I spent today with the automation group of a diagnostics company. They run laboratory benches with collaborative arms. They want a right-handed, five-fingered robot hand with its forearm, to handle vials, lids and tools made for people. Their own workshop will build and repair it with hand tools, about 20 a year.

What they need:
- **Movement:** 20 separately driven axes, four in each digit. Open hand to fist in half a second.
- **Strength:** hold 2 kg in a closed grasp. Press 6 N steadily with any straight digit, towards the palm side.
- **Safety near people:** the fingers must give way when pushed. After a stop, a trapped person must be able to open the hand unaided. A dropped object is acceptable.
- **Touch:** notice a contact of about 2 N at a fingertip.
- **Size:** like an adult's hand. At most 210 mm from wrist to middle fingertip, with a palm up to 100 mm wide without the thumb. Forearm up to 110 mm wide, and up to 115 mm from the arm's flange face to its underside. Overall length up to 560 mm, sockets included.
- **Mass:** 2.7 kg at most with all mounting parts, because the arm lifts 5 kg.
- **Mounting:** the arm holds the level forearm from above. Its flange is ISO 9409-1-50-4-M6, on a wrist housing 104 mm across. Taught positions must survive taking the hand off and putting it back.
- **Connections:** 12 V and 120 W, CAN, and two isolated 24 V stop channels.
- **Duty:** 500,000 grasps between overhauls, in a dry room at 15 to 30 °C. No washing down.
- **Repair:** one finger or one motor must be replaceable without rebuilding the others.
- **Cost:** parts and outside work under 12,000 euros a hand.

They have no view on how it works inside or who makes the parts.

**Design reasoning**

**1. What the digits must bear**

Two cases size the joints: 6 N pressed at a straight tip, and 2 kg shared by five tips, which is 4 N each and may act sideways. I take a finger of 20, 40, 27 and 22 mm between axes and tip, and a thumb of 24, 38, 32 and 29 mm. With 81 mm of palm ahead of the wrist, the hand is 190 mm long.

| Axis | Needed, N m | Rated, N m |
|---|---|---|
| Finger spread | 4 × 0.109 = 0.44 | 0.58 |
| Finger knuckle | 6 × 0.089 = 0.53 | 0.64 |
| Finger middle joint | 6 × 0.049 = 0.29 | 0.55 |
| Finger end joint | 6 × 0.022 = 0.13 | 0.42 |
| Thumb swing | 4 × 0.123 = 0.49 | 0.77 |
| Thumb base | 6 × 0.099 = 0.59 | 0.76 |
| Thumb knuckle | 6 × 0.061 = 0.37 | 0.70 |
| Thumb end joint | 6 × 0.029 = 0.17 | 0.57 |

The drive in sections 2 to 4 gives the rated column, after losses.

**2. Twenty motors in the forearm**

A flat gimbal motor, 34.5 mm across and 15.7 mm long, gives 0.08 N m directly and weighs 41 g. A 19 mm finger cannot hold one, and a 100 mm palm takes only two abreast. All twenty therefore go in the forearm.

In one layer of two rows at 36 mm pitch they would take 360 mm. With the hand's 190 mm, that leaves 10 mm of the permitted length for wrist, cooling and sockets. Two banks of ten, back to back, take 180 mm. Each bank is built on a 3 mm aluminium plate, with motors inside and gears and spools outside.

**3. Gearing that a person can push back**

A small motor with a 100:1 reducer would be lighter, but its rotor's inertia would be felt 10,000 times over at the joint. I use one spur stage of 15 to 101 teeth and a spool of 4.5 mm working radius. On the 7.5 mm knuckle pulley that makes 11.2:1, and 126 times the inertia. Over all axes the ratio runs from 8.2 to 13.5.

Module 0.3 keeps the gear centres at 17.4 mm, so a wheel clears the next column's pinion at 36 mm pitch. Flank pressure is estimated at 770 MPa rated and 1,000 MPa peak. Both gears are therefore 42CrMo4, with the pinion the harder.

**4. Two cords for each axis, led in liners**

One cord and a return spring would halve the cords, but the spring would eat into the grip and blur the current signal. Each axis gets a pull-pull pair, so there are forty cords. They are 0.6 mm UHMWPE braid of 600 N, against a peak of 136 N at the joint and about 200 N at the spool. Steel rope creeps less, but tires sooner on small rollers.

Each cord runs in a 1.5 mm steel coil lined with PTFE. All forty pass a wrist opening of 31 by 13.5 mm. Pulleys would lose less, but every digit would need its own set at each corner. The price is friction: a liner that turns 159° passes e^(−0.1 × 2.78) = 76 % of the pull.

The liners end at the digits' roots. Beyond, cords that pass a joint run on two-groove idlers on its pin.

**5. Keeping forty cords tight**

Each spool has two drums. The inner one is part of the shaft. The outer one sits on a cone and is clamped by an M3 screw. A 6 mm spanner turns it to any tension, where a twelve-tooth ratchet would step by 28.3/12 = 2.4 mm of cord.

Each liner stands on a sprung plunger with 7 mm of stroke, which takes up stretch and creep. Up to 4.6 mm goes to stretch, which leaves 2.4 mm for creep; from 2 mm the cord is tensioned anew.

**6. Joints that nylon can carry**

At twenty hands a year moulds for the links do not pay, so the links are printed in PA12. Three flexors at peak press a first link on its knuckle with 3 × 136 = 408 N. Two flanged aluminium sleeves, 10 mm across, spread this. About 1.9 mm of each seat's length bears, so the pressure is 204/(10 × 1.9) = 11 MPa. Pin heads and nuts press the cheeks harder, with 15 MPa at peak. Sintered PA12 yields near 45 MPa, but its creep at these seats is to be tested.

PTFE-lined bushes, pressed into the sleeves, run on 4 mm shoulder screws, each drawn tight on a pressed-in nut. Flat faces stop every joint 2° past its range.

The four fingers are identical. The thumb uses the same chain with larger sections. Silicone pads snap into the links, and each tip pad is held by one screw.

**7. Touch, stop, heat and wiring**

Tactile skins would add wires across every joint, and cost. Contact is read from motor current instead, less the friction measured at homing.

Five driver boards stand between the banks, one for each digit. Their angle sensors face magnets on the rotors, so the sensors need no cable. A power trunk and a bus trunk run along the boards' top edge to a controller at the rear.

The two stop channels each open one of two switches in series in the motor supply. There are no brakes, so the hand goes limp.

A 40 mm fan is meant to carry off about 60 W, or nine axes at their rating. At its free flow of 16 m³/h the air warms by 11 K. Less will pass through the shell, so the real flow must be measured before the 60 W stands. Beyond that load, firmware cuts the current back.

**8. Hanging under the arm**

Two aluminium rails join the motor plates to an adapter, so arm loads bypass the shell. With 2 kg on the tip pads, 324 mm from the flange's axis, the moment is 6.4 N m. Over screws 108 mm apart that is 59 N a pair, and the hanging weight adds 20 N. The M4 heads stand just outside the 104 mm wrist. One dowel in a hole and one in a slot bring the hand back to its place.

**Making**

- **Links, palm, end blocks and shell:** sintered PA12. Passages can curve and cross, but fits are reamed afterwards, and the long side covers get 3.6 mm screw holes.
- **Pads and palm cover:** silicone, pressed in simple moulds.
- **Motor plates and spool holders:** 6061 aluminium, bores milled in one set-up to keep the gear centres.
- **Spools, sleeves, idlers and anchors:** turned 7075 aluminium. Edges that touch cord are tumbled round.
- **Pins, pinions and wheels:** turned 42CrMo4, the gears then hobbed.
- **Ferrules and plungers:** turned brass. Pin nuts: turned stainless steel.
- **Guide plates, rails and adapter:** 6061 aluminium, sawn or milled.
- **Circuit boards and liner springs:** made to order.
- **Bought:** motors, bearings, bushes, cord, liner, fan, sockets, magnets, standoffs, dowels, inserts and screws.

**Assembly and service**

1. Press nuts and ferrules into the links, lay in the anchored cords and snap the link pads on. Put the idlers in through the sleeves' bores, then press in the bushed sleeves. Screw the tip pads on, and pin each digit together.
2. Fit the palm cover, pin the digits into the palm, thread the cords into their liners and close the back plate.
3. Bolt the hand to the wrist block.
4. Build both banks, and join them to the wrist block, rear block and rails.
5. Wind and tension the cords.
6. Fit fan, controller, end cap, belly pan, lid and side covers.
7. Bolt the adapter to the arm, then hang the hand under it.

No liner is potted, so one cord or digit can be changed alone. For a motor, its bank is swung off the frame on its liners, and on the near bank the one or two driver boards that cover the motor come off. The motor then draws out inward with its pinion through its 9 mm pilot hole, and its spool stays in place.

**Check against the brief**

- **20 axes:** met. A finger reaches full spread only after its neighbours make room.
- **Fist in 0.5 s:** to be tested. The slowest finger travel is 100° at 450°/s, or 0.22 s before acceleration.
- **6 N press:** met by calculation. The weakest digit gives 0.64/0.089 = 7.2 N.
- **2 kg grasp:** met on joint torque if five tips share it evenly: the finger spread needs 0.44 of its 0.58 N m. Uneven shares, slip, the wrist's inserts in nylon at 19.6 × 0.184 = 3.6 N m, and long holds with more than nine axes at their rating are to be tested.
- **Giving way, opening after a stop:** the low gearing allows it. The force needed is to be tested.
- **2 N touch:** to be tested. Liner friction is the risk. If it hides 2 N, the tips need sensors of their own.
- **Hand size:** met, 190 mm long (limit 210) and 87 mm across the palm (100).
- **Forearm:** met, 99 mm wide (limit 110) and 104.5 mm from flange face to the lowest screw heads (115).
- **Overall length:** met, 507 mm with sockets (limit 560).
- **Mass:** estimated at 2.1 kg, perhaps 2.6 kg once every small part is counted. That is only 0.1 kg under the limit, so the full parts list must be added up before release. To be weighed.
- **Flange and wrist housing:** met, with four M6 screws on a 50 mm circle, a 31.5 mm pilot and a 6 mm dowel. The M4 heads clear the housing by 56 − 3.5 − 52 = 0.5 mm.
- **Return to taught positions:** to be tested on the dowels.
- **12 V, 120 W, CAN and stop channels:** met in power, with motors capped at 9 A and 0.7 A for logic and fan, or 116 W. The boards are still drawn bare; CAN and the stop circuit are to be laid out and tested.
- **500,000 grasps:** to be tested, cords and gear flanks above all.
- **Dry room at 15 to 30 °C:** the open joints suit it. Temperature at 30 °C is to be tested.
- **Repair:** met in the layout. The lid comes off only with the hand off the arm.
- **12,000 euros:** not costed; quotes for all parts and outside work are still needed. Served by one drive repeated twenty times, identical fingers, printed nylon, and no tactile or joint sensors.

The main open point is position under load. The longest cord may stretch 4.6 mm at peak, which is tens of degrees at a small pulley, and no joint sensor sees it. The buyer must say what error their vials and lids allow; if it is less, joint sensors must be added.

design.py (build123d, millimetres) builds the pieces and their assembly, and ends with product, the parts list, where each made piece names the folder of its shop programs. Part 1 of 3:

FILE: design.py
"""Right tendon hand with forearm: five digits of four axes, each axis worked by a pair of cords from a geared motor in the forearm."""

import math
from bisect import bisect
from collections import namedtuple
from functools import cache
from itertools import accumulate

from build123d import *


AXIS_HEIGHT = 93.2  # the forearm's middle above the little finger's tip; an arm holds it from above

# Flanged ball bearings. lip: the flange's thickness; ring: the inner ring's outside
Bearing = namedtuple("Bearing", "code bore outside width flange lip ring holds grams")
SPOOL_BEARING = Bearing("F693ZZ", 3, 8, 4, 9.5, 0.9, 4.4, 180, 0.9)
HOLDER_BEARING = Bearing("MF117ZZ", 7, 11, 3, 12.2, 0.6, 8.1, 202, 0.8)
# Every digit joint runs in two PTFE-lined bushes, each in a flanged sleeve that spreads its load on the nylon.
# A bush holds 3000 N at rest
Sleeve = namedtuple("Sleeve", "outside width flange lip")
JOINT_SLEEVE, WIDE_SLEEVE, END_SLEEVE = Sleeve(10, 3, 11.2, 0.6), Sleeve(10, 4, 11.6, 0.8), Sleeve(8, 3, 9.2, 0.6)
BUSH, BUSH_SEAT = (4.03, 5.5), 5.48

# ---- Digits. In a link x runs to the tip, y along its joints and z to its back.
# radius: the knuckle's drum; pulley: to the cord's middle; half: half the tongue's width; bend, back: degrees each way from straight
Joint = namedtuple("Joint", "width radius pulley half idlers bend back sleeve")
KNUCKLE = Joint(19, 8.8, 7.5, 6.7, 2, 90, 20, JOINT_SLEEVE)
MIDDLE_JOINT = Joint(17.5, 7.8, 6.5, 5.9, 1, 100, 0, WIDE_SLEEVE)
END_JOINT = Joint(16, 6.7, 5.5, 5.1, 0, 80, 0, END_SLEEVE)
THUMB_BASE_JOINT = Joint(22.5, 10.3, 9, 7.7, 2, 60, 20, WIDE_SLEEVE)
THUMB_KNUCKLE = Joint(21, 9.8, 8.5, KNUCKLE.half, 2, 70, 0, JOINT_SLEEVE)
THUMB_END_JOINT = Joint(19, 8.3, 7, MIDDLE_JOINT.half, 0, 80, 10, WIDE_SLEEVE)
# The sideways joint at a digit's root. half: half the tongue's height; cheek: radius of the palm's lugs; window: half the liners' way; walls: where its sides begin
Root = namedtuple("Root", "half radius pulley cheek window walls swing sleeve")
FINGER_ROOT = Root(7, 7.6, 6.7, 6.5, 3.4, 3.5, 20, JOINT_SLEEVE)
THUMB_ROOT = Root(8.3, 10, 8.7, 10, 4.1, 0, 45, WIDE_SLEEVE)
OVERRUN = 2  # every joint meets a flat stop this many degrees past each end of its range

# seat: depth of the pad's seat under the axis; rows: x, width, depth on the palm side, height of the back
Link = namedtuple("Link", "root tip length seat rows")
BASE_BLOCK = Link(FINGER_ROOT, KNUCKLE, 20, 9.5, ((-9, 19, 9, 9), (10, 19, 9, 9), (30, 19, 9, 9)))
FIRST_LINK = Link(KNUCKLE, MIDDLE_JOINT, 40, 6.8, ((-10, 19, 10, 9), (5, 19, 10.5, 9), (20, 18.5, 10.5, 8.5), (34, 17.5, 10, 8), (49, 17.5, 9.5, 8)))
MIDDLE_LINK = Link(MIDDLE_JOINT, END_JOINT, 27, 6, ((-9, 17.5, 9, 8), (4, 17.5, 9, 8), (14, 16.5, 9, 7.5), (23, 16, 8.5, 7), (35, 16, 8.5, 7)))
END_LINK = Link(END_JOINT, None, 22, -1, ((-8, 16, 8, 7), (3, 16, 8.5, 7), (12, 15.5, 8.5, 6.5), (22, 14, 7, 5.5)))
THUMB_BLOCK = Link(THUMB_ROOT, THUMB_BASE_JOINT, 24, 11.5, ((-11, 22.5, 11, 11), (10, 22.5, 11, 11), (18, 22.5, 11, 10.5), (35, 22.5, 11, 10.5)))
THUMB_FIRST_LINK = Link(THUMB_BASE_JOINT, THUMB_KNUCKLE, 38, 11.5, ((-12, 22.5, 15, 10.5), (5, 22.5, 16, 10.5), (18, 21.5, 16, 9.5), (32, 21, 14.5, 10), (49, 21, 13, 10)))
THUMB_MIDDLE_LINK = Link(THUMB_KNUCKLE, THUMB_END_JOINT, 32, 10, ((-11, 21, 14, 10), (3, 21, 14.5, 10), (15, 19.5, 14.5, 8.5), (27, 19, 13, 8.5), (42, 19, 12, 8.5)))
THUMB_END_LINK = Link(THUMB_END_JOINT, None, 29, 1, ((-10, 19, 10, 8.5), (3, 19, 10, 8.5), (16, 19, 10, 7.5), (29, 18.5, 8, 7)))
FINGER = (BASE_BLOCK, FIRST_LINK, MIDDLE_LINK, END_LINK)
THUMB = (THUMB_BLOCK, THUMB_FIRST_LINK, THUMB_MIDDLE_LINK, THUMB_END_LINK)

FULLNESS = 4  # of a link's section, between an ellipse (2) and a square
SIDE_PLAY = 0.45  # between tongue and cheek
RIM_PLAY = 0.45  # round a drum or a cheek
CHEEK_DROP, HORN = 1.5, 1  # a cheek's radius is this much under the drum's, and that of its horn, the back stop, this much over
RAMP, SHOULDER, LIP = 16, 48, 0.58  # the back's rise from a drum, the flank's end, and the lip over the next drum in radii
ROOT_SHOULDER, ROOT_FLARE = 66, 12  # where a base block's full height begins beside the palm's lugs, and how its sides widen from the drum
TOOTH_REACH, TOOTH_SLOT = 9, 10  # a tooth on each of the palm's lugs stops a finger's spread in a slot of its base block
THUMB_LUG, YOKE_HALF, YOKE_FRONT = 2.7, 11.3, 4.9  # the thumb's base block stops against the two shoulders of its yoke
YOKE_TOP, YOKE_CAP, YOKE_PEG = 11.1, 0.8, (1.8, 1.2)  # a smooth cap covers the yoke, with a peg in the pin's socket
FLOOR = 1.2  # under a link's cord room
TIP_DOME = {END_LINK: 8, THUMB_END_LINK: 5.5}
TIP_WIDEST, TIP_PAD_START = 1.5, 0.36  # the pad starts at this share of the end link
HEEL = 1.3  # behind the pad, the end link's hard heel lies this much lower
NAIL_SCREW_AT = 0.6  # share of the end link
CORE = (6, 9, 6)  # the hard core in a tip pad
CORE_PROUD, CORE_HOLE, CORE_HOLES = 1, 2, (2.7, -3.8)  # the silicone runs through two holes in it
STUD = (4.5, 2.6)  # a link pad's two oblong studs
STUD_ASIDE, BARB, BARB_HEIGHT = 1.8, 0.8, 1
PAD_RIB, PAD_RIB_ASIDE = (1.2, 1), 5.4  # two ribs on the seat key the pad against a sideways drag
FLANK_HOLE = 2  # through a link's cord room, to blow out the powder and to hook a cord
FLANK_HOLES = {FIRST_LINK: (19, -4), MIDDLE_LINK: (14.5, -3), THUMB_FIRST_LINK: (23, 3), THUMB_MIDDLE_LINK: (22, -3)}
FLANK_GROOVE = (3.5, 13.5, 1, 1)  # along the thumb block's near flank, to a round pocket: from, to, height and depth

CORD_D, LINER_D = 0.6, 1.5  # heat-set braid of low-creep UHMWPE (DM20), 600 N, in a close-wound stainless coil lined with PTFE
CORD_HOLE, LINING_HOLE, LINER_HOLE = 1.2, 1.1, 1.6  # a liner is pushed into its sockets, and the cord's pull keeps it there
LINING_D = 1  # PTFE lines every hole in metal that a cord slides through
GROOVE, GROOVE_INSET = 1.1, 2.2
FLEXOR_GROOVE, EXTENSOR_GROOVE = 180, 250  # where each begins on a drum, in degrees from the tip over the back, clear of the cord at either stop
ANCHOR_D, ANCHOR_HEIGHT, ANCHOR_ROOT, ANCHOR_GROOVE, ANCHOR_POCKET = 3, 3, 1.8, 0.7, 3.1  # a bobbin in the spliced eye at each cord's end
SPREAD_RUN = 5.5  # from a root's pulley to the anchor
FERRULE_D, FERRULE_LENGTH, FERRULE_SOCKET, FERRULE_ROOM = 3, 3, 2, 3.3  # it spreads a liner's thrust on the nylon
FERRULE_LANES, FERRULE_RISE, KNUCKLE_ENTRY = (2, 5.6), 2.2, 1  # six in a base block; the knuckle's cords pass the root pin at this height
# A joint's pin is a shoulder screw. Its head lies in the cheek that takes the flexor's pull, and its shoulder is drawn tight on a nut in the other.
# Head and nut shut the tongue in, and bear on the nylon with 9 MPa at the drives' rating and 15 at their peak
PIN_D, PIN_HEAD, PIN_HOLE = 3.99, (6.98, 2.5), 7
PIN_THREAD, PIN_NECK, PIN_KEY, PIN_KEY_PILOT = (3, 0.35, 2.5), (2.5, 1.1), (2, 1.6), (2.05, 2)
NUT_D, NUT_LENGTH, NUT_FLANGE, NUT_ROOM = 7.08, 2.5, 8, 0.1  # knurled, and pressed in from inside the fork
END_PLAY, EDGE_BREAK = 0.15, 0.2  # head and nut stand this far off the sleeves
SEAT_PRESS, LEAD_IN = 0.03, 0.3  # of sleeves and ferrules in nylon
IDLER_D, IDLER_ROOT, IDLER_WIDTH, IDLER_GROOVE, IDLER_LANE, IDLER_PITCH = 9.1, 7.4, 3.5, 1.25, 0.8, 3.6  # a groove for each cord of a pair
IDLER_BUSH, IDLER_CAUGHT = 3, 0.3  # its outer flange lies this deep in a lug's bore, which centres it for the pin
IDLER_PATH = (IDLER_ROOT + CORD_D) / 2
SLOT_ROOF = IDLER_PATH + 1  # over the cords that run onto an idler, with the joint at its back stop
THUMB_SLOT_HALF = 2.2  # one pair of cords passes the thumb's knuckle, so its grooves keep a thick inner wall
WINDOW_END, WINDOW_SIDE = 5, 7.4  # the liners' way through a base block
LINER_LANES = (2.9, 5.8)  # beside the root pin
ROOT_WALL, ROOT_WINDOW, SPREAD_ENTRY = 14, (5.7, 2.3), 4.5  # the palm's wall behind a root pin, the liners' way through it, and where the spread cords pass it

# ---- Palm. x runs to the fingers, y to the thumb and z to the back of the hand.
FINGER_PITCH, INDEX_Y = 22, 33.5
# place: x, y, z of the root; aim: its turns about z, y and x; pose: the four joints as drawn
Digit = namedtuple("Digit", "name links place aim pose")
DIGITS = (
    Digit("thumb", THUMB, (39, 26, -14.5), (52, 39, -100), (0, -17, 20, 14)),
    Digit("index", FINGER, (95, INDEX_Y, 0), (2, 0, 0), (-4, -1, 2, 1)),
    Digit("middle", FINGER, (95, INDEX_Y - FINGER_PITCH, 0), (-4, 0, 0), (5, -4, 0, 0)),
    Digit("ring", FINGER, (90, INDEX_Y - 2 * FINGER_PITCH, 0), (-13, 0, 0), (-19, 4, 3, 2)),
    Digit("little", FINGER, (87, INDEX_Y - 3 * FINGER_PITCH, 0), (-16, 0, 0), (-16, 6, 1, 2)),
)
WRIST = 14  # the palm's flange, ahead of the forearm's zero
PALM_PARTING = 3  # between cover and back plate
PALM = [(*row, PALM_PARTING) for row in (
    (8, -26, 32, -17, 13, 4), (16, -27, 32, -18, 13, 4), (28, -30, 33, -20, 13, 4), (42, -34, 36, -20, 13, 4),
    (56, -38, 40, -18, 13, 4.5), (70, -41, 43, -15, 13, 5), (84, -43, 44, -13, 13, 6), (130, -43, 44, -13, 13, 6))]
SKIN, SKIN_PLAY, FRAME_WALL, FLANGE = 2.5, 0.15, 2.4, 7
SCALLOP, WEB, BACK_SCALLOP = 9.5, 4, 7.5  # the cover ahead of a finger's root and between two, and the back plate round a root
THUMB_CUT_OUT = ((10, 24), (22, 19), (32, 12), (41, 9), (50, 13), (55, 22), (58, 34), (59, 50))
THENAR = 15.5  # the frame is solid this far round the thumb's root
BACK_OPENING = ((24, -16), (42, -22), (70, -31), (76, -10), (79, 34), (62, 30), (40, 24), (24, 20))
PALM_MIDDLE = (45, -5, 3)
KNUCKLE_GUARD = ((88, 6), (143, -3.5), (141, -9), (126, -16), (86, -9))  # the back plate's spur between middle and ring finger
GUARD_KINK, GUARD_TIP, GUARD_CORNER = (108, 10.8), 2.5, 2.5  # from this x and z it rises as the knuckles' back stops do, clear of both fingers at any spread
PASSAGE, PASSAGE_FLARE = ((-13, 18), (-5.5, 8)), 2  # the liners' way through the wrist, y and z; it widens toward the forearm
WRIST_SCREWS = ((-18, -1), (23, 4), (-2, -10.5))  # y, z
WRIST_GRIP, WRIST_HEAD_BORE = 5.5, 7.6
WRIST_DOWELS = ((-18, 5.5), (23, -3.5))  # y, z
BACK_SCREWS = ((86, 21.5), (80, -20), (31, -20), (25, 25))
BACK_SEAT, BACK_HEAD_SEAT, BACK_HEAD_BORE = 7.5, 10, 4.4
COVER_STUDS = ((34, -8, -14), (56, -24, -11), (72, -4, -9), (72, 24, -8.5))  # x, y and the barb's seat
COVER_STUD_D, COVER_BARB = 4, 0.7
COVER_EDGE, COVER_WAYS = PALM_PARTING - 0.2, (10.1, 5)  # the cover's rim, and the notches for the base blocks
LUG_SKIN = 1.1  # the cover is this thin over the lugs of index and little finger, which stay whole round their nuts

# ---- Forearm. x runs away from the hand, z is up.
NOSE_CENTRE, CORE_HALF, NOSE_RADIUS = 16, 20.5, 29  # the shell is one profile, led round this core
SHELL_END, SHELL_WALL = 290, 2
FLAT_HALF, SEAM, SHOULDER_SLOPE = 18, 33.5, 30
SEAM_OUT = NOSE_RADIUS - (SEAM - FLAT_HALF) * math.tan(math.radians(SHOULDER_SLOPE))
SEAM_PLAY = 0.2
LID_SIDE, LID_TOP, BELLY_BOTTOM = 47.5, 53.5, -40
SHELL_SCREWS = [16.5 + 54.5 * k for k in range(5)]
SHELL_SCREW_Z, TAB_D, TAB_DEPTH = 29.3, 6.5, 4.3
SHELL_CLEAR = 3.6  # ISO 273 coarse under the screws' heads, as the long printed shells shrink unevenly
COVER_FOOT, FOOT_PLAY = 6, 0.3  # a side cover that is pushed in lands on the spool holder with five feet, clear of all that turns
BELLY_SCREWS = [(x, y) for x in (22, 266) for y in (-11, 11)]
OUTLET, OUTLET_PITCH = (3, 30), 8  # three slots in the belly pan under each column of motors
FAN_AT, FAN_SIZE, FAN_PITCH, FAN_DEPTH, FAN_BORE = 25, 40, 32, 10, 37.4
LID_WINDOW, LID_WINDOW_AT = (46, 48), FAN_AT + 2.4
SHROUD, SHROUD_PLAY = 1.2, 0.3  # it closes the lid's window round the fan
GUARD_RINGS, GUARD_WIRE, GUARD_BAR = (18.5, 12.5, 6.5), 2, 2.4  # over the fan
COLLAR, COLLAR_AT = (30, 58, 11), (-2, 3)  # between nose and palm: thickness, height and corner radius; y and z
FRONT_AIR_WAY, REAR_AIR_WAY = (25, 62, 3), (21, 50, 4)  # through the end blocks
DECK = (28, 36)  # under the fan

# In a motor bank x runs along the plate
COLUMNS, PITCH, BANK_MIDDLE = 5, 36, 162
PLATE_LENGTH, PLATE_HEIGHT, PLATE, PLATE_INSIDE = 216, 64, 3, 18.8
PLATE_SCREW_INSET, PLATE_CORNER, EAR_WIDTH, EAR_TOP, PLATE_WINDOW = 4.5, 3.5, 12, 50.4, 9
PLATE_FRONT, PLATE_REAR = BANK_MIDDLE - PLATE_LENGTH / 2, BANK_MIDDLE + PLATE_LENGTH / 2
POST_WALL = 9  # the end blocks between the plates
MOTOR_D, MOTOR_LENGTH, MOTOR_BASE_D, MOTOR_BASE, MOTOR_PILOT, MOTOR_SCREWS = 34.5, 15.7, 26, 3.6, 9, 19
MOTOR_SHAFT, MOTOR_BORE = 5, 3  # hollow, as gimbal motors have it
MAGNET = (6, 2.5)
# A pinion of 50 HRC runs greased on a wheel of 30 HRC. The flanks take 770 MPa at the motor's rating and 1000 at its peak; the wheel's bear 1100 for a million grasps.
MODULE, PINION_TEETH, WHEEL_TEETH, SHIFT, BACKLASH = 0.3, 15, 101, 0.4, 0.03
CENTRES = MODULE * (PINION_TEETH + WHEEL_TEETH) / 2
PINION_AT, PINION_WIDTH = 0.7, 4.5
PINION_KNURL, PINION_PILOT = (3.06, 2.5), (2.99, 9)  # it is cut on a stem: a ground pilot centres it in the motor's shaft, and a knurl bites into the shaft's mouth
WHEEL_AT, WHEEL_WIDTH, WHEEL_BORE, WHEEL_HOLES, WHEEL_HOLE, WHEEL_CIRCLE = 1.2, 3.5, 4.98, 6, 7.5, 18
WHEEL_HUB, WHEEL_DISH, WHEEL_WEB = 7.4, 27.6, 0.8  # the inner drum's knot lies in the dish
# A drum holds 3.6 turns in one layer, wound from the flange that its knot lies behind: 1.5 stay on, a fist takes 0.85, and stretch and creep 0.25.
SPOOL_D, SPOOL_RIM, SPOOL_GROOVE, SPOOL_FLANGE, SPOOL_GAP = 8.4, 10.4, 2.8, 0.5, 0.2
KNOT_HOLE, KNOT_FLANGE = 1, (11.8, 0.7)
TURNS_ON = (1.75, 2.5)  # on the inner and the outer drum, with the hand open
SPOOL_AT = WHEEL_AT + WHEEL_WIDTH
CONE_AT = SPOOL_AT + KNOT_FLANGE[1] + SPOOL_GROOVE + SPOOL_FLANGE
OUTER_SPOOL_AT = CONE_AT + SPOOL_GAP
SPOOL_PATH = (SPOOL_D + CORD_D) / 2
CORD_LEVELS = [floor + SPOOL_GROOVE / 2 for floor in (SPOOL_AT + KNOT_FLANGE[1], OUTER_SPOOL_AT + SPOOL_FLANGE)]
KNOT_AT = (SPOOL_D + KNOT_HOLE) / 2
# The outer spool sits on the shaft's cone. With its screw eased it is turned to any tension by its hexagon, outside the holder; a 6 mm ring or open spanner passes the screw's head.
CONE_D, CONE_ANGLE, PILOT_D, PILOT_PLAY, PILOT_END = 6.8, 15, 5, 0.04, 17.4
SLEEVE_END, SLEEVE_BORE, SLEEVE_FLATS, FLATS_LENGTH, SPOOL_THREAD = 20.9, 3.2, 6, 2.6, 6
SHAFT_D, JOURNAL_PLAY, END_FLOAT, METAL_PRESS = 5.01, 0.01, 0.3, 0.01  # the wheel is pressed dry on its seat, js6 in H6
HOLDER_AT, HOLDER_BOSS, HOLDER_SPINE = 15.5, 14.6, 9
POST_D, POST_SPIGOT, POST_PRESS, POST_PLAY, POST_THREAD = 8, (4.5, 2.8), 0.03, 0.02, 7  # tight in the motor plate, js6 in H7; a close slide in the holder
BOARD_STANDOFF, BOARD_THICKNESS = 18, 1.6
BOARD_HOLES = [(CENTRES / 2 - PITCH / 2, y) for y in (0, 29)]
DRIVER_BOARD = (35, -35, 44.5)  # width, bottom, top; the sockets stand outside the rotors' bells
MOTOR_SOCKETS, FEED_SOCKET = (-0.95, 11.35), -12.25  # along a driver board's top edge, on both of its sides
GUIDE_DEPTH, GUIDE_HEIGHT, GUIDE_LENGTH, GUIDE_MITRE, GUIDE_OVERHANG = 14, HOLDER_AT, 74, 20, 3
DOWEL_D, DOWEL_TIGHT, DOWEL_SLIDE = 3, 2.98, 3.03
GUIDE_DOWEL, SHORT_DOWEL = 28, 10  # the long one ties holder, guide plate, motor plate and wrist block, and takes the liners' thrust
FAN_OUT_FIRST, FAN_OUT_STEP, FAN_OUT_STAGGER = 4.5, 2.2, 0.2  # the cords' holes beside each row of spools
# Each liner stands on a sprung plunger, which is shut in a cage on the guide plate. It lies home on the plate from 8 N, and still pushes with 2 N at the cage's end.
# The longest cord stretches 4.6 at peak, which its partner's plunger takes up; the rest of the stroke is for creep.
PLUNGER_D, PLUNGER_LENGTH, PLUNGER_SOCKET, PLUNGER_BORE, PLUNGER_STROKE = 3.5, 5, 3, 3.6, 7
CAGE_END, CAGE_HEIGHT, CAGE_EYE = 1.5, 14, 2
CAGE_DEPTH = PLUNGER_LENGTH + PLUNGER_STROKE + CAGE_END
CAGE_SCREWS, CAGE_THREAD = [(side * (PITCH / 2 + FAN_OUT_FIRST + FAN_OUT_STEP), 2.7) for side in (-1, 1)], 8
LINING_PROUD = PLUNGER_STROKE + 0.5  # so that it lines the guide plate at either end of the stroke
SPRING_WIRE, SPRING_D, SPRING_COILS, SPRING_FREE, SPRING_FITTED, SPRING_BORE = 0.4, 2.8, 22, 20.5, 11, 2.95
CONTROLLER, CONTROLLER_HOLES = (42, 72), [(y, z) for y in (-14.5, 14.5) for z in (-31, 28)]
CAP_STANDOFF, CAP = 10, 3
CONTROLLER_AT = SHELL_END - CAP_STANDOFF - BOARD_THICKNESS
CONTROLLER_SOCKETS = {"supply": (-21, -18), "motors": (-21, 16), "host": (21, -18), "bus": (21, 16), "fan": (0, 36)}
SOCKET_Y, TRUNK_Y, LEAD_BEND = 32.3, 8.5, 3.9  # the panel sockets, the two trunk cables beside the boards, and a motor lead's radius
POWER_HOLE, BUS_HOLE = 20.2, 16.2  # for a GX20 and an M12 panel socket
VENT, VENT_HEIGHTS = (32, 3.5), range(-21, 15, 7)  # the air outlets behind the controller
# The arm's flange is ISO 9409-1-50-4-M6
ADAPTER_AT, ADAPTER_D, ADAPTER, ADAPTER_WINGS, WING = 126, 63, 9, (120, 41), 5
ARM_PILOT, ARM_PILOT_HEIGHT, ARM_CIRCLE, ARM_DOWEL, DOWEL_HOLE = 31.48, 4, 50, 6, 5.98
RAIL_LENGTH, RAIL_WIDTH, RAIL_HEIGHT, RAIL_SCREWS = 118, 8, 10, (-24, 0, 24)
ADAPTER_SCREWS, RAIL_DOWELS = 108, (-45, 38)  # the screws stand outside a wrist of 104; the near rail's dowels let the hand on one way only
DOWEL_SLOT = 3.6  # the front dowel stands in a slot of this length, so that both always go in
RAIL_TOP = LID_TOP + 0.3
RAIL_SCREW_Z = 47

# Each motor gives 0.035 N m an ampere and is rated 2.3 A. Its current loop is limited, at 3.3 to 4.1 A, to the peak pull of its cords at their joint
MOTOR_RATED, CORD_PEAK = 0.08, 136
GEAR_YIELD, IDLER_YIELD, LINER_FRICTION, BUSH_FRICTION = 0.95, 0.95, 0.1, 0.08  # a greased spur pair, a bushed idler in a bent joint, and braid and steel on PTFE
LINER_LEAD, ROOT_BEND = 8, 20  # a liner's bends run this far each side of a corner; what it turns in a base block, in degrees

M2_CLEAR, M2_5_CORE, M2_5_CLEAR, M3_CLEAR, M4_CLEAR, BOARD_HOLE = 2.3, 2.05, 2.8, 3.4, 4.4, 3.2
M2_INSERT, M3_INSERT, M4_INSERT = 3, 4, 5  # heat-set
NAIL_BORES, NAIL_PILOT, FAN_PILOT = (2.4, 4.8), 1.7, 2.3  # for the tapping screws
M6_BORES = (6.6, 11)  # for the shank and the head

UP, DOWN = (Align.CENTER, Align.CENTER, Align.MIN), (Align.CENTER, Align.CENTER, Align.MAX)
FAR = 60  # past any link's outline


# ---- Tools of the trade

def polar(radius, angle, about=(0, 0)):
    return about[0] + radius * math.cos(math.radians(angle)), about[1] + radius * math.sin(math.radians(angle))


def tan(angle):
    return math.tan(math.radians(angle))


def face(points):
    area = sum(a[0] * b[1] - a[1] * b[0] for a, b in zip(points, (*points[1:], points[0])))
    return Face(Wire.make_polygon(points if area > 0 else points[::-1]))


def disc(radius, at=(0, 0)):
    return Face(Wire.make_circle(radius, Plane((*at, 0))))


def sector(first, last, radius=FAR, about=(0, 0)):
    """A slice between two angles, with its arc."""
    a, middle, b = (polar(radius, angle, about) for angle in (first, (first + last) / 2, last))
    return Face(Wire([Edge.make_line(about, a), Edge.make_three_point_arc(a, middle, b), Edge.make_line(b, about)]))


def slab(outline, low, high, plane=Plane.XY):
    """An outline drawn on a plane, from low to high along its normal."""
    return Part([Solid.extrude(plane.offset(low) * f, plane.z_dir * (high - low)) for f in outline.faces()])


def across(outline, y0, y1):
    """An outline drawn in x and z, from y0 to y1."""
    return slab(outline, -max(y0, y1), -min(y0, y1), Plane.XZ)


def block(xs, ys, zs):
    return Solid.make_box(*(abs(b - a) for a, b in (xs, ys, zs)), Plane(tuple(map(min, (xs, ys, zs)))))


def rod(d, start, end):
    way = Vector(end) - Vector(start)
    return Solid.make_cylinder(d / 2, way.length, Plane(start, z_dir=way))


def turned(outline):
    """An outline of radius and height, turned about z."""
    return Solid.revolve(Plane.XZ * face(outline), 360, Axis.Z)


def revolved(outline):
    with BuildPart() as part:
        with BuildSketch(Plane.XZ):
            Polygon((0, outline[0][1]), *outline, (0, outline[-1][1]), align=None)
        revolve(axis=Axis.Z)
    return part.part


def cut(*tools):
    add([solid for tool in tools for solid in tool.solids()], mode=Mode.SUBTRACT)


def section(x, y0, y1, z0, z1, n, mid, slope):
    """The outline across x: y0 to y1 wide at height mid, z0 to z1 high, as full as n. Both halves lean in from mid by slope."""
    y, half, edges = (y0 + y1) / 2, (y1 - y0) / 2, []
    for high in (z1 - mid, z0 - mid):
        lean = min(slope * abs(high), 0.6 * half)
        turns = [k * math.pi / 400 for k in range(401)]
        rise = [abs(math.sin(t)) ** (2 / n) if 0 < k < 400 else 0 for k, t in enumerate(turns)]
        fine = [(y + (half - lean * r) * math.copysign(abs(math.cos(t)) ** (2 / n), math.cos(t)), mid + high * r) for t, r in zip(turns, rise)]
        run = [0, *accumulate(map(math.dist, fine, fine[1:]))]
        spots = [(bisect(run, s := run[-1] * k / 12) - 1, s) for k in range(1, 12)]
        between = [[a + (b - a) * (s - run[i]) / (run[i + 1] - run[i]) for a, b in zip(fine[i], fine[i + 1])] for i, s in spots]
        ways = [Vector(0, -lean, way * high).normalized() * (run[-1] / 12) for way in (1, -1)]
        edges.append(Edge.make_spline([Vector(x, *p) for p in (fine[0], *between, fine[-1])], ways, parameters=list(range(13)), scale=False))
    return Wire(edges)


def domed(row, depth):
    """Rows that close an end over depth."""
    x, y0, y1, z0, z1, n, mid = row
    y = (y0 + y1) / 2
    return [(x - depth * (1 - math.sqrt(1 - f * f)), y + (y0 - y) * f, y + (y1 - y) * f, mid + (z0 - mid) * f, mid + (z1 - mid) * f, n, mid)
            for f in (1, 0.99, 0.97, 0.93, 0.87, 0.8, 0.7, 0.6, 0.5, 0.4, 0.3, 0.2, 0.12)]


def even(rows, count):
    """Rows at even steps, on curves that pass through the given ones and never overshoot them."""
    steps = [math.hypot(b[0] - a[0], max(abs(v - u) for u, v in zip(a[1:5], b[1:5]))) for a, b in zip(rows, rows[1:])]
    rates = [[(v - u) / h for u, v in zip(a, b)] for a, b, h in zip(rows, rows[1:], steps)]
    slopes = [rates[0], *([2 * p * q / (p + q) if p * q > 0 else 0 for p, q in zip(a, b)] for a, b in zip(rates, rates[1:])), rates[-1]]
    out = []
    for i in range(count):
        s, k = i * sum(steps) / (count - 1), 0
        while k < len(steps) - 1 and s > steps[k]:
            s, k = s - steps[k], k + 1
        t, h = s / steps[k], steps[k]
        out.append([(1 + 2 * t) * (1 - t) ** 2 * a + t * (1 - t) ** 2 * h * p + t * t * (3 - 2 * t) * b + t * t * (t - 1) * h * q for a, b, p, q in zip(rows[k], rows[k + 1], slopes[k], slopes[k + 1])])
    return out


def body(rows, wall=0, dome=0, draft=1.5):
    """A smooth solid along x through rows (x, y0, y1, z0, z1, n, mid), drawn in by wall; dome closes its far end."""
    rows = [(x - bool(wall) * (-1) ** (k > 0) * (k in (0, len(rows) - 1)), y0 + wall, y1 - wall, z0 + wall, z1 - wall, n, mid) for k, (x, y0, y1, z0, z1, n, mid) in enumerate(rows)]
    rows = even(rows[:-1] + domed(rows[-1], dome), 20) if dome else even(rows, 12)
    return Solid.make_loft([section(*row, tan(draft)) for row in rows])


# ---- Digits

def lane(joint):
    """From the middle to the cord groove in each lug."""
    return joint.half - GROOVE_INSET


def stop(joint):
    """The slope of the two faces that meet when a joint is bent past its range."""
    return (joint.bend + OVERRUN) / 2


def cheek(joint):
    return joint.radius - CHEEK_DROP


def slope_to(radius, behind, aside):
    """The angle at which a cord from a point behind a pulley runs onto it."""
    return math.degrees(math.asin(radius / math.hypot(behind, aside)) - math.atan2(aside, behind))


def cord_end(joint, side):
    """The angle at which a cord leaves its pulley for good, and where its anchor lies. side is 1 for an extensor and -1 for a flexor."""
    if isinstance(joint, Root):
        angle, run = side * (88 + slope_to(joint.pulley, ROOT_WALL, SPREAD_ENTRY) - joint.swing - OVERRUN), SPREAD_RUN
    elif side > 0:
        angle = 86 - joint.back
        run = ((0.6 if joint is THUMB_BASE_JOINT else 0.8) * joint.radius - polar(joint.pulley, angle)[0]) / math.sin(math.radians(angle))
    else:  # just outside the cheek, so that the horn uncovers it when the joint is bent
        reach = cheek(joint) + ANCHOR_POCKET / 2 + 0.2
        angle, run = max(24, joint.bend - 62) - math.degrees(math.acos(joint.pulley / reach)), math.sqrt(reach ** 2 - joint.pulley ** 2)
    return angle, polar(run, angle - side * 90, polar(joint.pulley, angle))


def anchor_place(joint, side):
    """An anchor's middle, with z out of its pocket: on the back for an extensor, in a flank for the others."""
    angle, (u, v) = cord_end(joint, side)
    out = polar(1, angle)
    if isinstance(joint, Root):
        return Plane((u, v, -side * lane(joint)), z_dir=(*out, 0)).location
    return Plane((u, side * lane(joint), v), z_dir=(out[0], 0, out[1]) if side > 0 else (0, -1, 0)).location


def anchor_pocket(joint, side):
    return anchor_place(joint, side) * rod(ANCHOR_POCKET, (0, 0, -ANCHOR_HEIGHT / 2), (0, 0, FAR / 4))


def idler_places(joint):
    return [IDLER_PITCH * (k - (joint.idlers - 1) / 2) for k in range(joint.idlers)]


def idler_lane(joint, k, works, side):
    """Where a cord of axis works passes the joint k before it. On a knuckle the flexors lie outside, one over each bush."""
    if k == 1:
        return (-1) ** (works + 1) * (IDLER_PITCH / 2 - side * IDLER_LANE)
    return side * abs(idler_places(joint)[-1] - IDLER_LANE)


def block_bores(link):
    """The six cords through a base block: {(axis that it works, side): (its ferrule's seat, its point on the knuckle)}."""
    joint, length, (near, far), seat = link.tip, link.length, FERRULE_LANES, WINDOW_END + FERRULE_LENGTH
    slope, bores = slope_to(joint.pulley, length, KNUCKLE_ENTRY), {}
    x, z = polar(joint.pulley, 90 + slope, (length, 0))
    for side in (-1, 1):
        bores[1, side] = (Vector(seat, side * far, side * (KNUCKLE_ENTRY + seat * tan(slope))), Vector(x, side * lane(joint), side * z))
        for works in (2, 3):
            y = idler_lane(joint, 1, works, side)
            bores[works, side] = (Vector(seat, math.copysign(near, y), side * FERRULE_RISE), Vector(length, y - CORD_D / 2, side * IDLER_PATH))
    return bores


def ferrule_place(seat, toward):
    """A ferrule's face on its seat, with z back along the liner."""
    return Plane(seat, z_dir=seat - toward).location


def at_x(start, end, x):
    return start + (end - start) * ((x - start.X) / (end.X - start.X))


@cache
def link_skin(link):
    mid = 0 if link.tip else TIP_WIDEST
    return body([(x, -width / 2, width / 2, -palm, back, FULLNESS, mid) for x, width, palm, back in link.rows], dome=TIP_DOME.get(link, 0))


def side_view(link):
    """A link's outline seen along its joints: the drum, the faces that stop it, the pad's seat and the cheeks with their horns."""
    root, tip, length = link.root, link.tip, link.length
    deep = link.seat if tip else FAR / 3
    with BuildSketch() as view:
        with BuildLine():
            if isinstance(root, Root):
                start = [(length / 2, FAR), (-FAR, FAR), (-FAR, -deep)]
            else:
                CenterArc((0, 0), root.radius, 90 + RAMP, 180 - RAMP + stop(root))
                top = polar(root.radius, 90 + RAMP)
                start = [polar(length / 2, RAMP, top), top]
                start += [None, polar(root.radius, 270 + stop(root)), (deep * tan(stop(root)), -deep)]
            if tip:
                hub, horn, under = (length, 0), tip.radius + HORN, tip.back + OVERRUN
                CenterArc(hub, cheek(tip), 270 - stop(tip), stop(tip) + 90 + under)
                CenterArc(hub, horn, under, 90 - under)
                end = [(length - deep * tan(stop(tip)), -deep), polar(cheek(tip), 270 - stop(tip), hub), None, polar(cheek(tip), under, hub), polar(horn, under, hub), None, (length, horn)]
            else:
                end = [(FAR, -deep), (FAR, FAR / 3)]
            corners = start + end
            for a, b in zip(corners, corners[1:] + corners[:1]):
                if a and b:
                    Line(a, b)
        make_face()
    return view.sketch


def sleeve_seats(joint, plane):
    """One bore through a tongue, with a recess for each sleeve's flange; the plane's normal is the joint's axis."""
    sleeve, half = joint.sleeve, joint.half
    r, recess, floor = (sleeve.outside - SEAT_PRESS) / 2, sleeve.flange / 2 + 0.15, half - sleeve.lip
    seat = [(r, floor - LEAD_IN), (r + LEAD_IN, floor), (recess, floor), (recess, half + 1), (0, half + 1)]
    return plane * turned([*[(x, -z) for x, z in seat[::-1]], *seat])


def blind(joint):
    """The pins across the thumb end under its smooth near flank."""
    return joint in [link.tip for link in THUMB]


def pin_hole_end(joint):
    """How far a pin's hole goes past the middle."""
    return joint.half + END_PLAY + NUT_LENGTH + (NUT_ROOM if blind(joint) else PIN_HOLE / 2)


def slot_half(joint):
    return idler_places(joint)[-1] + IDLER_WIDTH / 2 - IDLER_CAUGHT


def way_half(joint):
    """Half the width of the cords' way to and from the idlers."""
    return THUMB_SLOT_HALF if joint is THUMB_KNUCKLE else slot_half(joint)


def cut_tongue(joint):
    """The near end of a link: two lugs with a sleeve and a cord groove each, the idlers' slot between them, and the faces that the horns stop on."""
    half, y, floor = joint.half, lane(joint), joint.pulley - CORD_D / 2
    flank = disc(cheek(joint) + RIM_PLAY) + sector(0, 90, joint.radius + HORN + RIM_PLAY) + sector(SHOULDER, 270 + stop(joint))
    cut(across(flank, half, FAR), across(flank, -half, -FAR))
    if joint.idlers:
        reach = joint.radius + 1
        mouth = Rot(0, 0, -joint.back) * face([(0, 0), (0, SLOT_ROOF), (-reach, SLOT_ROOF), (-reach, -1)]) + sector(180 - joint.back, 275 + stop(joint), reach)
        cut(across(disc(IDLER_D / 2 + 1), -slot_half(joint), slot_half(joint)))
        cut(across(mouth, -way_half(joint), way_half(joint)))
    angle, (knot_x, knot_z) = cord_end(joint, -1)  # the flexor ends in a straight passage, open at both ends
    leave, run = Rot(0, 0, angle), math.dist((knot_x, knot_z), polar(joint.pulley, angle))
    passage = leave * face([(0, 0), (0, -FAR / 4), (floor + CORD_HOLE, -FAR / 4), (floor + CORD_HOLE, run), (floor, run), (floor, 0)])
    cut(across(sector(FLEXOR_GROOVE, 270 + stop(joint), joint.radius + 0.3) + passage - disc(floor), -y - GROOVE / 2, -y + GROOVE / 2))
    cut(across(leave * face([(joint.pulley + u, run - v) for u, v in ((-0.5, 0), (-0.5, 2.2), (0.5, 2.2), (0.5, 0))]), -y, -half - 1))  # lets the cord in with its anchor
    angle, (knot_x, knot_z) = cord_end(joint, 1)
    end = polar(-CORD_D / 2, angle, (knot_x, knot_z))
    groove = face([(0, 0), polar(floor, angle), end, polar(FAR, angle, end), (-FAR, FAR), polar(FAR, EXTENSOR_GROOVE)])
    cut(across(groove - disc(floor), y - GROOVE / 2, y + GROOVE / 2))
    cut(anchor_pocket(joint, -1), anchor_pocket(joint, 1))
    cut(sleeve_seats(joint, Plane.XZ))


def cut_fork(joint, length):
    """The far end of a link: two cheeks that hold the pin."""
    lip = length - LIP * joint.radius
    room = disc(joint.radius + RIM_PLAY, (length, 0)) + face([(lip, 0), (lip + FAR, 0), (lip + FAR, FAR), (lip, FAR)])
    cut(across(room, -joint.half - SIDE_PLAY, joint.half + SIDE_PLAY))
    cut(rod(PIN_HOLE, (length, -FAR, 0), (length, pin_hole_end(joint), 0)))


def pad_ends(link):
    return link.seat * tan(stop(link.root)), link.length - link.seat * tan(stop(link.tip))


def stud_outlines(link, more=0):
    first, last = pad_ends(link)
    with BuildSketch() as outlines:
        with Locations(((first + last) / 2, STUD_ASIDE)):
            with GridLocations((last - first) / 2, 0, 2, 1):
                SlotOverall(STUD[0] + 2 * more, STUD[1] + 2 * more)
    return outlines.sketch


def pad_ribs(link):
    (first, last), (width, height) = pad_ends(link), PAD_RIB
    with BuildPart() as ribs:
        with BuildSketch(Plane.XY.offset(-link.seat)):
            with Locations(*[((first + last) / 2, side * PAD_RIB_ASIDE) for side in (-1, 1)]):
                SlotOverall(last - first - 6, width)
        extrude(amount=-height)
    return ribs.part


def base_block(link):
    root, joint = link.root, link.tip
    with BuildPart() as part:
        add(link_skin(link))
        add(across(side_view(link), -FAR, FAR), mode=Mode.INTERSECT)
        flare = [polar(root.radius, side * (90 + ROOT_FLARE)) for side in (1, -1)]
        behind = face([flare[0], polar(FAR, ROOT_FLARE, flare[0]), (-FAR, FAR), (-FAR, -FAR), polar(FAR, -ROOT_FLARE, flare[1]), flare[1], (0, 0)])
        cut(slab(behind - disc(root.radius), -FAR, FAR))
        beside_lugs = disc(root.cheek + RIM_PLAY) + sector(ROOT_SHOULDER, 360 - ROOT_SHOULDER)
        if root is FINGER_ROOT:
            beside_lugs += disc(TOOTH_REACH + RIM_PLAY) & tooth_slot()
        cut(slab(beside_lugs, root.half, FAR), slab(beside_lugs, -FAR, -root.half))
        cut(block((-FAR, root.walls), (-FAR, FAR), (-root.window, root.window)), block((0, WINDOW_END), (-WINDOW_SIDE, WINDOW_SIDE), (-root.window, root.window)))
        for side in (-1, 1):  # each lug has one spread cord, in a groove that is open all the way to its anchor
            z, floor, (angle, anchor) = -side * lane(root), root.pulley - CORD_D / 2, cord_end(root, side)
            end = polar(-CORD_D / 2, angle, anchor)
            groove = face([(0, 0), polar(floor, angle), end, polar(FAR, angle, end), (-FAR, side * FAR), polar(FAR, side * 185)])
            cut(slab(groove - disc(floor), z - GROOVE / 2, z + GROOVE / 2), anchor_pocket(root, side))
        cut(sleeve_seats(root, Plane.XY))
        cut_fork(joint, link.length)
        for seat, end in block_bores(link).values():
            place = ferrule_place(seat, end)
            cut(place * turned([(0, 0), ((FERRULE_D - SEAT_PRESS) / 2, 0), ((FERRULE_D - SEAT_PRESS) / 2, FERRULE_LENGTH), (FERRULE_ROOM / 2, FERRULE_LENGTH + LEAD_IN), (FERRULE_ROOM / 2, FAR / 3), (0, FAR / 3)]))
            cut(rod(CORD_HOLE, seat, at_x(seat, end, link.length - 4)))
    return part.part


def tooth_slot():
    return face([(0, -TOOTH_SLOT / 2), (FAR, -TOOTH_SLOT / 2), (FAR, TOOTH_SLOT / 2), (0, TOOTH_SLOT / 2)])


def room_between(*stations):
    """A ruled room through rectangles across x, each given as x and the ends of its y and z."""
    return Solid.make_loft([Wire.make_polygon([(x, y0, z0), (x, y1, z0), (x, y1, z1), (x, y0, z1)]) for x, (y0, y1), (z0, z1) in stations], ruled=True)


def hollow_link(link, k):
    root, tip, length = link.root, link.tip, link.length
    floor, lip, slot = FLOOR - link.seat, link.length - LIP * tip.radius + 0.1, way_half(root) - 0.1
    extensors = [idler_lane(root, k, works, 1) for works in range(k + 1, 4)]
    with BuildPart() as part:
        add(link_skin(link))
        add(across(side_view(link), -FAR, FAR), mode=Mode.INTERSECT)
        cut_tongue(root)
        cut_fork(tip, length)
        add(pad_ribs(link))
        cut(room_between((1, (-slot, slot), (floor, 1.5)), (lip, (-lane(tip) - 0.7, lane(tip) + 0.7), (floor, 1.5))))
        cut(room_between((0, (min(extensors) - 0.8, min(max(extensors) + 0.8, slot)), (1, IDLER_PATH + 1.2)), (lip, (-1, lane(tip) + 0.7), (1, tip.pulley + 0.4))))
        if tip.pulley + 1 > -floor:  # the flexor dips through the floor on its way to the next pulley
            start, end = Vector(0, idler_lane(root, k, k + 1, -1), -IDLER_PATH), Vector(length, -lane(tip), -tip.pulley)
            first = max(root.radius + 0.5, length * (-floor - IDLER_PATH - CORD_D) / (tip.pulley - IDLER_PATH))
            cut(room_between(*[(x, (at_x(start, end, x).Y - 0.8, at_x(start, end, x).Y + 0.8), (-FAR, floor + 0.5)) for x in (first, length - 3)]))
        cut(slab(stud_outlines(link), -FAR, floor), slab(stud_outlines(link, BARB + 0.2), floor, floor + BARB_HEIGHT + 0.4))
        x, z = FLANK_HOLES[link]
        cut(rod(FLANK_HOLE, (x, -FAR, z), (x, FAR, z)))
    return part.part


def link_pad(link):
    deep = max(row[2] for row in link.rows) + 1
    near, far = tan(stop(link.root)), tan(stop(link.tip))
    with BuildPart() as part:
        add(link_skin(link))
        add(across(face([(link.seat * near + 0.3, -link.seat), (deep * near + 0.3, -deep), (link.length - deep * far - 0.3, -deep), (link.length - link.seat * far - 0.3, -link.seat)]), -FAR, FAR), mode=Mode.INTERSECT)
        cut(pad_ribs(link))
        add(slab(stud_outlines(link), -link.seat, FLOOR - link.seat))
        extrude(Plane.XY.offset(FLOOR - link.seat) * stud_outlines(link, BARB), BARB_HEIGHT, taper=45)
    return part.part


def tip_region(link):
    """Where the soft pad lies in an end link."""
    return block((TIP_PAD_START * link.length, FAR), (-FAR, FAR), (-FAR, -link.seat))


def core_place(link):
    return Pos(NAIL_SCREW_AT * link.length + 1, 0, CORE_PROUD - link.seat)


def nail_screw(link):
    """Its length, and the height of its head's seat."""
    length = 6.5 if link is END_LINK else 9.5
    return length, CORE_PROUD - link.seat + length - 4.9


def core_room(play=0):
    return block((-CORE[0] / 2 - play, CORE[0] / 2 + play), (-CORE[1] / 2 - play, CORE[1] / 2 + play), (-CORE[2], 0))


def end_link(link):
    with BuildPart() as part:
        add(link_skin(link))
        add(across(side_view(link), -FAR, FAR), mode=Mode.INTERSECT)
        cut(tip_region(link), block((-FAR, FAR), (-FAR, FAR), (HEEL - link.rows[1][2], -FAR)))
        cut_tongue(link.root)
        cut(core_place(link) * core_room(0.15))
        x = core_place(link).position.X
        cut(rod(NAIL_BORES[0], (x, 0, -link.seat), (x, 0, FAR)), rod(NAIL_BORES[1], (x, 0, nail_screw(link)[1]), (x, 0, FAR)))
    return part.part


def tip_pad(link):
    with BuildPart() as part:
        add(link_skin(link))
        add(tip_region(link), mode=Mode.INTERSECT)
        cut(core_place(link) * core_blank())
    return part.part


def core_blank():
    """The core's outside, with the two holes that the silicone runs through."""
    y, z = CORE_HOLES
    with BuildPart() as part:
        add(core_room())
        cut(*[rod(CORE_HOLE, (-FAR, side * y, z), (FAR, side * y, z)) for side in (-1, 1)])
    return part.part


def make_tip_core():
    with BuildPart() as part:
        add(core_blank())
        Cylinder(NAIL_PILOT / 2, CORE[2] - 0.6, align=DOWN, mode=Mode.SUBTRACT)
    return part.part


def make_base_block():
    return base_block(BASE_BLOCK)


def make_first_link():
    return hollow_link(FIRST_LINK, 1)


def make_middle_link():
    return hollow_link(MIDDLE_LINK, 2)


def make_end_link():
    return end_link(END_LINK)


def make_thumb_block():
    first, last, z, depth = FLANK_GROOVE
    with BuildPart() as part:
        add(base_block(THUMB_BLOCK))
        with BuildSketch(Plane.XZ.offset(depth - THUMB_BASE_JOINT.width / 2)):
            with Locations(((first + last) / 2, z)):
                SlotCenterToCenter(last - first, GROOVE)
            with Locations((last, z)):
                Circle(FLANK_HOLE / 2)
        extrude(amount=-2 * depth, mode=Mode.SUBTRACT)
    return part.part


def make_thumb_first_link():
    return hollow_link(THUMB_FIRST_LINK, 1)


def make_thumb_middle_link():
    return hollow_link(THUMB_MIDDLE_LINK, 2)


def make_thumb_end_link():
    return end_link(THUMB_END_LINK)


def make_first_pad():
    return link_pad(FIRST_LINK)


def make_middle_pad():
    return link_pad(MIDDLE_LINK)


def make_tip_pad():
    return tip_pad(END_LINK)


def make_thumb_first_pad():
    return link_pad(THUMB_FIRST_LINK)


def make_thumb_middle_pad():
    return link_pad(THUMB_MIDDLE_LINK)


def make_thumb_tip_pad():
    return tip_pad(THUMB_END_LINK)


def grooved(d, width, root, groove, places):
    """The outline of a roller about its middle, with a groove at each place."""
    grooves = [(r / 2, z + way * groove / 2) for z in places for r, way in ((d, -1), (root, -1), (root, 1), (d, 1))]
    return [(0, -width / 2), (d / 2, -width / 2), *grooves, (d / 2, width / 2), (0, width / 2)]


def make_idler():
    with BuildPart() as part:
        add(turned(grooved(IDLER_D, IDLER_WIDTH, IDLER_ROOT, IDLER_GROOVE, (-IDLER_LANE, IDLER_LANE))))
        Hole(BUSH_SEAT / 2)
    return part.part


def sleeve_outline(kind):
    """Radius and height; the flange's outer face is at 0."""
    r = kind.outside / 2
    return [(r - EDGE_BREAK, -kind.width), (r, EDGE_BREAK - kind.width), (r, -kind.lip), (kind.flange / 2, -kind.lip), (kind.flange / 2, 0)]


def flanged_sleeve(kind):
    with BuildPart() as part:
        add(revolved(sleeve_outline(kind)))
        Hole(BUSH_SEAT / 2)
    return part.part


def make_joint_sleeve():
    return flanged_sleeve(JOINT_SLEEVE)


def make_wide_sleeve():
    return flanged_sleeve(WIDE_SLEEVE)


def make_end_sleeve():
    return flanged_sleeve(END_SLEEVE)


def pin_outline(joint):
    """Radius and height, from the thread over its neck and the shank to the head; the shoulder is at 0."""
    (thread_d, _, end), (neck_d, neck), (head_d, head), span = PIN_THREAD, PIN_NECK, PIN_HEAD, 2 * (joint.half + END_PLAY)
    return [(neck_d / 2, -end), (thread_d / 2, (thread_d - neck_d) / 2 - end), (thread_d / 2, -neck), (neck_d / 2, -neck), (neck_d / 2, 0), (PIN_D / 2, 0), (PIN_D / 2, span),
            (head_d / 2 - EDGE_BREAK, span), (head_d / 2, span + EDGE_BREAK), (head_d / 2, span + head)]


def joint_pin(joint):
    outline, (flats, depth), (pilot, drilled) = pin_outline(joint), PIN_KEY, PIN_KEY_PILOT
    top = outline[-1][1]
    with BuildPart() as part:
        add(revolved(outline))
        cut(turned([(0, top), (pilot / 2, top), (pilot / 2, top - drilled), (0, top - drilled - pilot / 2 / tan(59))]))
        with BuildSketch(Plane.XY.offset(top)):
            RegularPolygon(flats / 2, 6, major_radius=False)
        extrude(amount=-depth, mode=Mode.SUBTRACT)
    return part.part


def make_root_pin():
    return joint_pin(FINGER_ROOT)

def make_knuckle_pin():
    return joint_pin(KNUCKLE)


def make_middle_pin():
    return joint_pin(MIDDLE_JOINT)


def make_end_pin():
    return joint_pin(END_JOINT)


def make_thumb_root_pin():
    return joint_pin(THUMB_ROOT)


def make_thumb_base_pin():
    return joint_pin(THUMB_BASE_JOINT)


def nut_outline():
    """Radius and height; the flange lies on the cheek's inner face, and its top is at 0."""
    r, seat = NUT_D / 2, END_PLAY - SIDE_PLAY
    return [(r - EDGE_BREAK, -NUT_LENGTH), (r, EDGE_BREAK - NUT_LENGTH), (r, seat), (NUT_FLANGE / 2, seat), (NUT_FLANGE / 2, 0)]


def make_pin_nut():
    with BuildPart() as part:
        add(revolved(nut_outline()))
        Hole(PIN_THREAD[0] / 2)
    return part.part


def make_cord_anchor():
    with BuildPart() as part:
        add(turned(grooved(ANCHOR_D, ANCHOR_HEIGHT, ANCHOR_ROOT, ANCHOR_GROOVE, (0,))))
    return part.part


def liner_socket(mouth, depth):
    """A drilled socket that opens upward at mouth, and the lining's hole under it."""
    r, bore = LINER_HOLE / 2, LINING_HOLE / 2
    return turned([(0, mouth), (r, mouth), (r, mouth - depth), (bore, mouth - depth - (r - bore) / tan(59)), (bore, -FAR), (0, -FAR)])


def make_ferrule():
    with BuildPart() as part:
        Cylinder(FERRULE_D / 2, FERRULE_LENGTH, align=UP)
        cut(liner_socket(FERRULE_LENGTH, FERRULE_SOCKET))
    return part.part


# ---- Palm

def root_place(digit):
    """A digit's root in the palm."""
    about_z, about_y, about_x = digit.aim
    return Pos(digit.place) * Rot(0, 0, about_z) * Rot(0, about_y, 0) * Rot(about_x, 0, 0)


def in_palm(digit, x, y):
    return tuple((root_place(digit) * Pos(x, y)).position)[:2]


def palm_plan(ahead, radius, start=WRIST):
    """The palm seen from its back, up to the line ahead of the finger roots, with a round lug at each."""
    edge = [in_palm(digit, ahead, y) for digit in DIGITS[1:] for y in (10, -10)]
    plan = face([(start, -FAR), (edge[-1][0], -FAR), *edge[::-1], (edge[0][0], FAR), (start, FAR)])
    return plan + [disc(radius, digit.place[:2]) for digit in DIGITS[1:]] if radius else plan


@cache
def palm_body(wall=0):
    return body(PALM, wall)


def finger_ways(height, behind):
    """The room in which the base blocks swing."""
    return [root_place(digit) * block((-behind, FAR / 2), (-14, 14), (-height, height)) for digit in DIGITS[1:]]


def edge_lugs(play=0):
    """Where the palm rounds off, the lugs of index and little finger stand out of the frame into the cover."""
    half = FINGER_ROOT.radius - play
    lug = block((play - ROOT_WALL, FAR / 4), (-half, half), (play - COVER_WAYS[0], 0))
    return [root_place(digit) * lug & palm_body(LUG_SKIN + play) for digit in (DIGITS[1], DIGITS[-1])]


def thumb_way(more=0):
    """The room in which the thumb's base block swings. Its two straight sides are the stops."""
    root, slope = THUMB_ROOT, ROOT_FLARE + THUMB_ROOT.swing + OVERRUN
    sides = [polar(root.radius + more, side * (90 + slope)) for side in (1, -1)]
    ends = [polar(20, side * slope, p) for side, p in zip((1, -1), sides)]
    return face([(0, 0), sides[1], ends[1], polar(40, -70), polar(40, -25), polar(40, 25), polar(40, 70), ends[0], sides[0]]) + disc(root.radius + 0.6 + more)


def spread_line(root, side):
    """A spread cord from its ferrule's seat in the palm's wall to its pulley."""
    z = -side * lane(root)
    start, end = Vector(-ROOT_WALL, side * SPREAD_ENTRY, z), Vector(*polar(root.pulley, side * (90 + slope_to(root.pulley, ROOT_WALL, SPREAD_ENTRY))), z)
    return at_x(start, end, FERRULE_LENGTH - ROOT_WALL), end


def root_holes(root):
    """In the palm at a digit's root: the pin's hole, the liners' window and the pockets of the two spread ferrules."""
    (y, z), r, end = ROOT_WINDOW, PIN_HOLE / 2, pin_hole_end(root)
    holes = [turned([(0, end), (r, end), (r, -end), (0, -end - r / tan(59))]), block((-ROOT_WALL - 2, -4), (-y, y), (-z, z))]
    for side in (-1, 1):
        line = spread_line(root, side)
        holes += [ferrule_place(*line) * rod(FERRULE_ROOM, (0, 0, 0), (0, 0, 2 * FERRULE_LENGTH + 1)), rod(CORD_HOLE, *line)]
    return holes


def spread_teeth():
    """Each is what stays inside its base block's slot at both stops."""
    turn = FINGER_ROOT.swing + OVERRUN
    tooth = disc(TOOTH_REACH) & Rot(0, 0, turn) * tooth_slot() & Rot(0, 0, -turn) * tooth_slot()
    return [root_place(digit) * tooth for digit in DIGITS[1:]]


def dowel_hole(d, start, way, depth):
    """A reamed hole with its lead-in."""
    return Plane(start, z_dir=way) * turned([(0, -1), (d / 2 + 0.2, -1), (d / 2 + 0.2, 0), (d / 2, 0.2), (d / 2, depth), (0, depth)])


def yoke_plan():
    """A round lug of the thumb's root, with the web behind it."""
    r = THUMB_ROOT.cheek
    return disc(r) + face([(-YOKE_FRONT, -YOKE_HALF), (-YOKE_FRONT, YOKE_HALF), (-r, YOKE_HALF), (-ROOT_WALL, 9), (-ROOT_WALL, -9), (-r, -YOKE_HALF)])


def make_yoke_cap():
    r = THUMB_ROOT.cheek
    with BuildPart() as part:
        with BuildSketch():
            Circle(r - 2 * EDGE_BREAK)
            with Locations((-(r + YOKE_FRONT) / 2, 0)):
                Rectangle(r - YOKE_FRONT - 2 * EDGE_BREAK, 2 * (YOKE_HALF - EDGE_BREAK))
        extrude(amount=YOKE_CAP)
        Cylinder(YOKE_PEG[0] / 2, YOKE_PEG[1], align=DOWN)
    return part.part


def make_palm_frame():
    thumb, root = root_place(DIGITS[0]), THUMB_ROOT
    lug, gap = root.half + SIDE_PLAY + THUMB_LUG, FINGER_ROOT.half + SIDE_PLAY
    with BuildPart() as part:
        add(palm_body(SKIN + SKIN_PLAY))
        add(edge_lugs(SKIN_PLAY))
        add(slab(palm_plan(0, FINGER_ROOT.cheek) + spread_teeth(), -FAR, FAR), mode=Mode.INTERSECT)
        room = palm_body(SKIN + FRAME_WALL) + slab(face(BACK_OPENING), PALM_PARTING + 1, FAR)
        cut((room & slab(palm_plan(-ROOT_WALL, 0, WRIST + FLANGE), -FAR, FAR)) - thumb * rod(2 * THENAR, (0, 0, -lug - 2.5), (0, 0, lug + 3)))
        for x, y in BACK_SCREWS:  # each boss stands on the frame's floor
            add(rod(6.5, (x, y, -FAR), (x, y, 0)) & palm_body(SKIN + FRAME_WALL / 2))
            add(rod(6.5, (x, y, -1), (x, y, BACK_SEAT)))
            cut(rod(7.6, (x, y, BACK_SEAT), (x, y, FAR)), rod(M2_INSERT, (x, y, BACK_SEAT - 4.5), (x, y, BACK_SEAT)))
        # The thumb turns between two round lugs; the upper one stands out of the cover.
        cut(thumb * slab(thumb_way(2), -lug - 0.4, lug + 8))
        add(thumb * slab(yoke_plan(), -lug - 1, YOKE_TOP))
        cut(thumb * slab(thumb_way(), -root.half - SIDE_PLAY, root.half + SIDE_PLAY))
        cut(thumb * block((-ROOT_WALL - 7, -ROOT_WALL), (-7, 7), (-9, 9)))
        cut(*finger_ways(gap, 4))
        cut(*[root_place(digit) * slab(disc(FINGER_ROOT.radius + 0.6), -gap, gap) for digit in DIGITS[1:]])
        for x, y, seat in COVER_STUDS:
            add(rod(COVER_STUD_D + 4, (x, y, seat - 2), (x, y, seat)))
            cut(rod(COVER_STUD_D, (x, y, -FAR), (x, y, seat)), rod(COVER_STUD_D + 2, (x, y, seat), (x, y, seat + 3)))
        for digit in DIGITS:
            cut(*[root_place(digit) * hole for hole in root_holes(digit.links[0].root)])
        cut(block((0, WRIST + FLANGE + 1), *PASSAGE))
        cut(*[rod(M4_INSERT, (0, y, z), (WRIST + FLANGE + 0.5, y, z)) for y, z in WRIST_SCREWS])
        cut(*[dowel_hole(DOWEL_TIGHT, (WRIST, y, z), (1, 0, 0), FLANGE + 0.5) for y, z in WRIST_DOWELS])
    return part.part


def cover_plan():
    with BuildSketch() as plan:
        with BuildLine():
            fingers = DIGITS[1:]
            webs = [(Vector(in_palm(a, WEB, -FINGER_PITCH / 2)) + Vector(in_palm(b, WEB, FINGER_PITCH / 2))) / 2 for a, b in zip(fingers, fingers[1:])]
            lobes = [[in_palm(digit, *polar(SCALLOP, angle)) for angle in (35, 0, -35)] for digit in fingers]
            wave = Spline(in_palm(fingers[0], -2, 12), *[p for lobe, web in zip(lobes, [*webs, in_palm(fingers[-1], -4, -12)]) for p in (*lobe, web)])
            Polyline(wave @ 1, (WRIST, -FAR), (WRIST, FAR), wave @ 0)
        make_face()
        with BuildLine():
            edge = Spline(*THUMB_CUT_OUT)
            Polyline(edge @ 1, (THUMB_CUT_OUT[0][0], THUMB_CUT_OUT[-1][1]), edge @ 0)
        make_face(mode=Mode.SUBTRACT)
    return plan.sketch


def cover_studs():
    studs = []
    for x, y, seat in COVER_STUDS:
        r = COVER_STUD_D / 2
        studs.append(Pos(x, y, seat) * turned([(0, -9), (r, -9), (r, 0), (r + COVER_BARB, 0), (r - 0.5, 2), (0, 2)]) & palm_body(SKIN / 2))
    return studs


def make_palm_cover():
    with BuildPart() as part:
        add(palm_body())
        add(slab(cover_plan(), -FAR, COVER_EDGE), mode=Mode.INTERSECT)
        cut(palm_body(SKIN))
        cut(*finger_ways(*COVER_WAYS))
        cut(*edge_lugs())
        add(cover_studs())
    return part.part
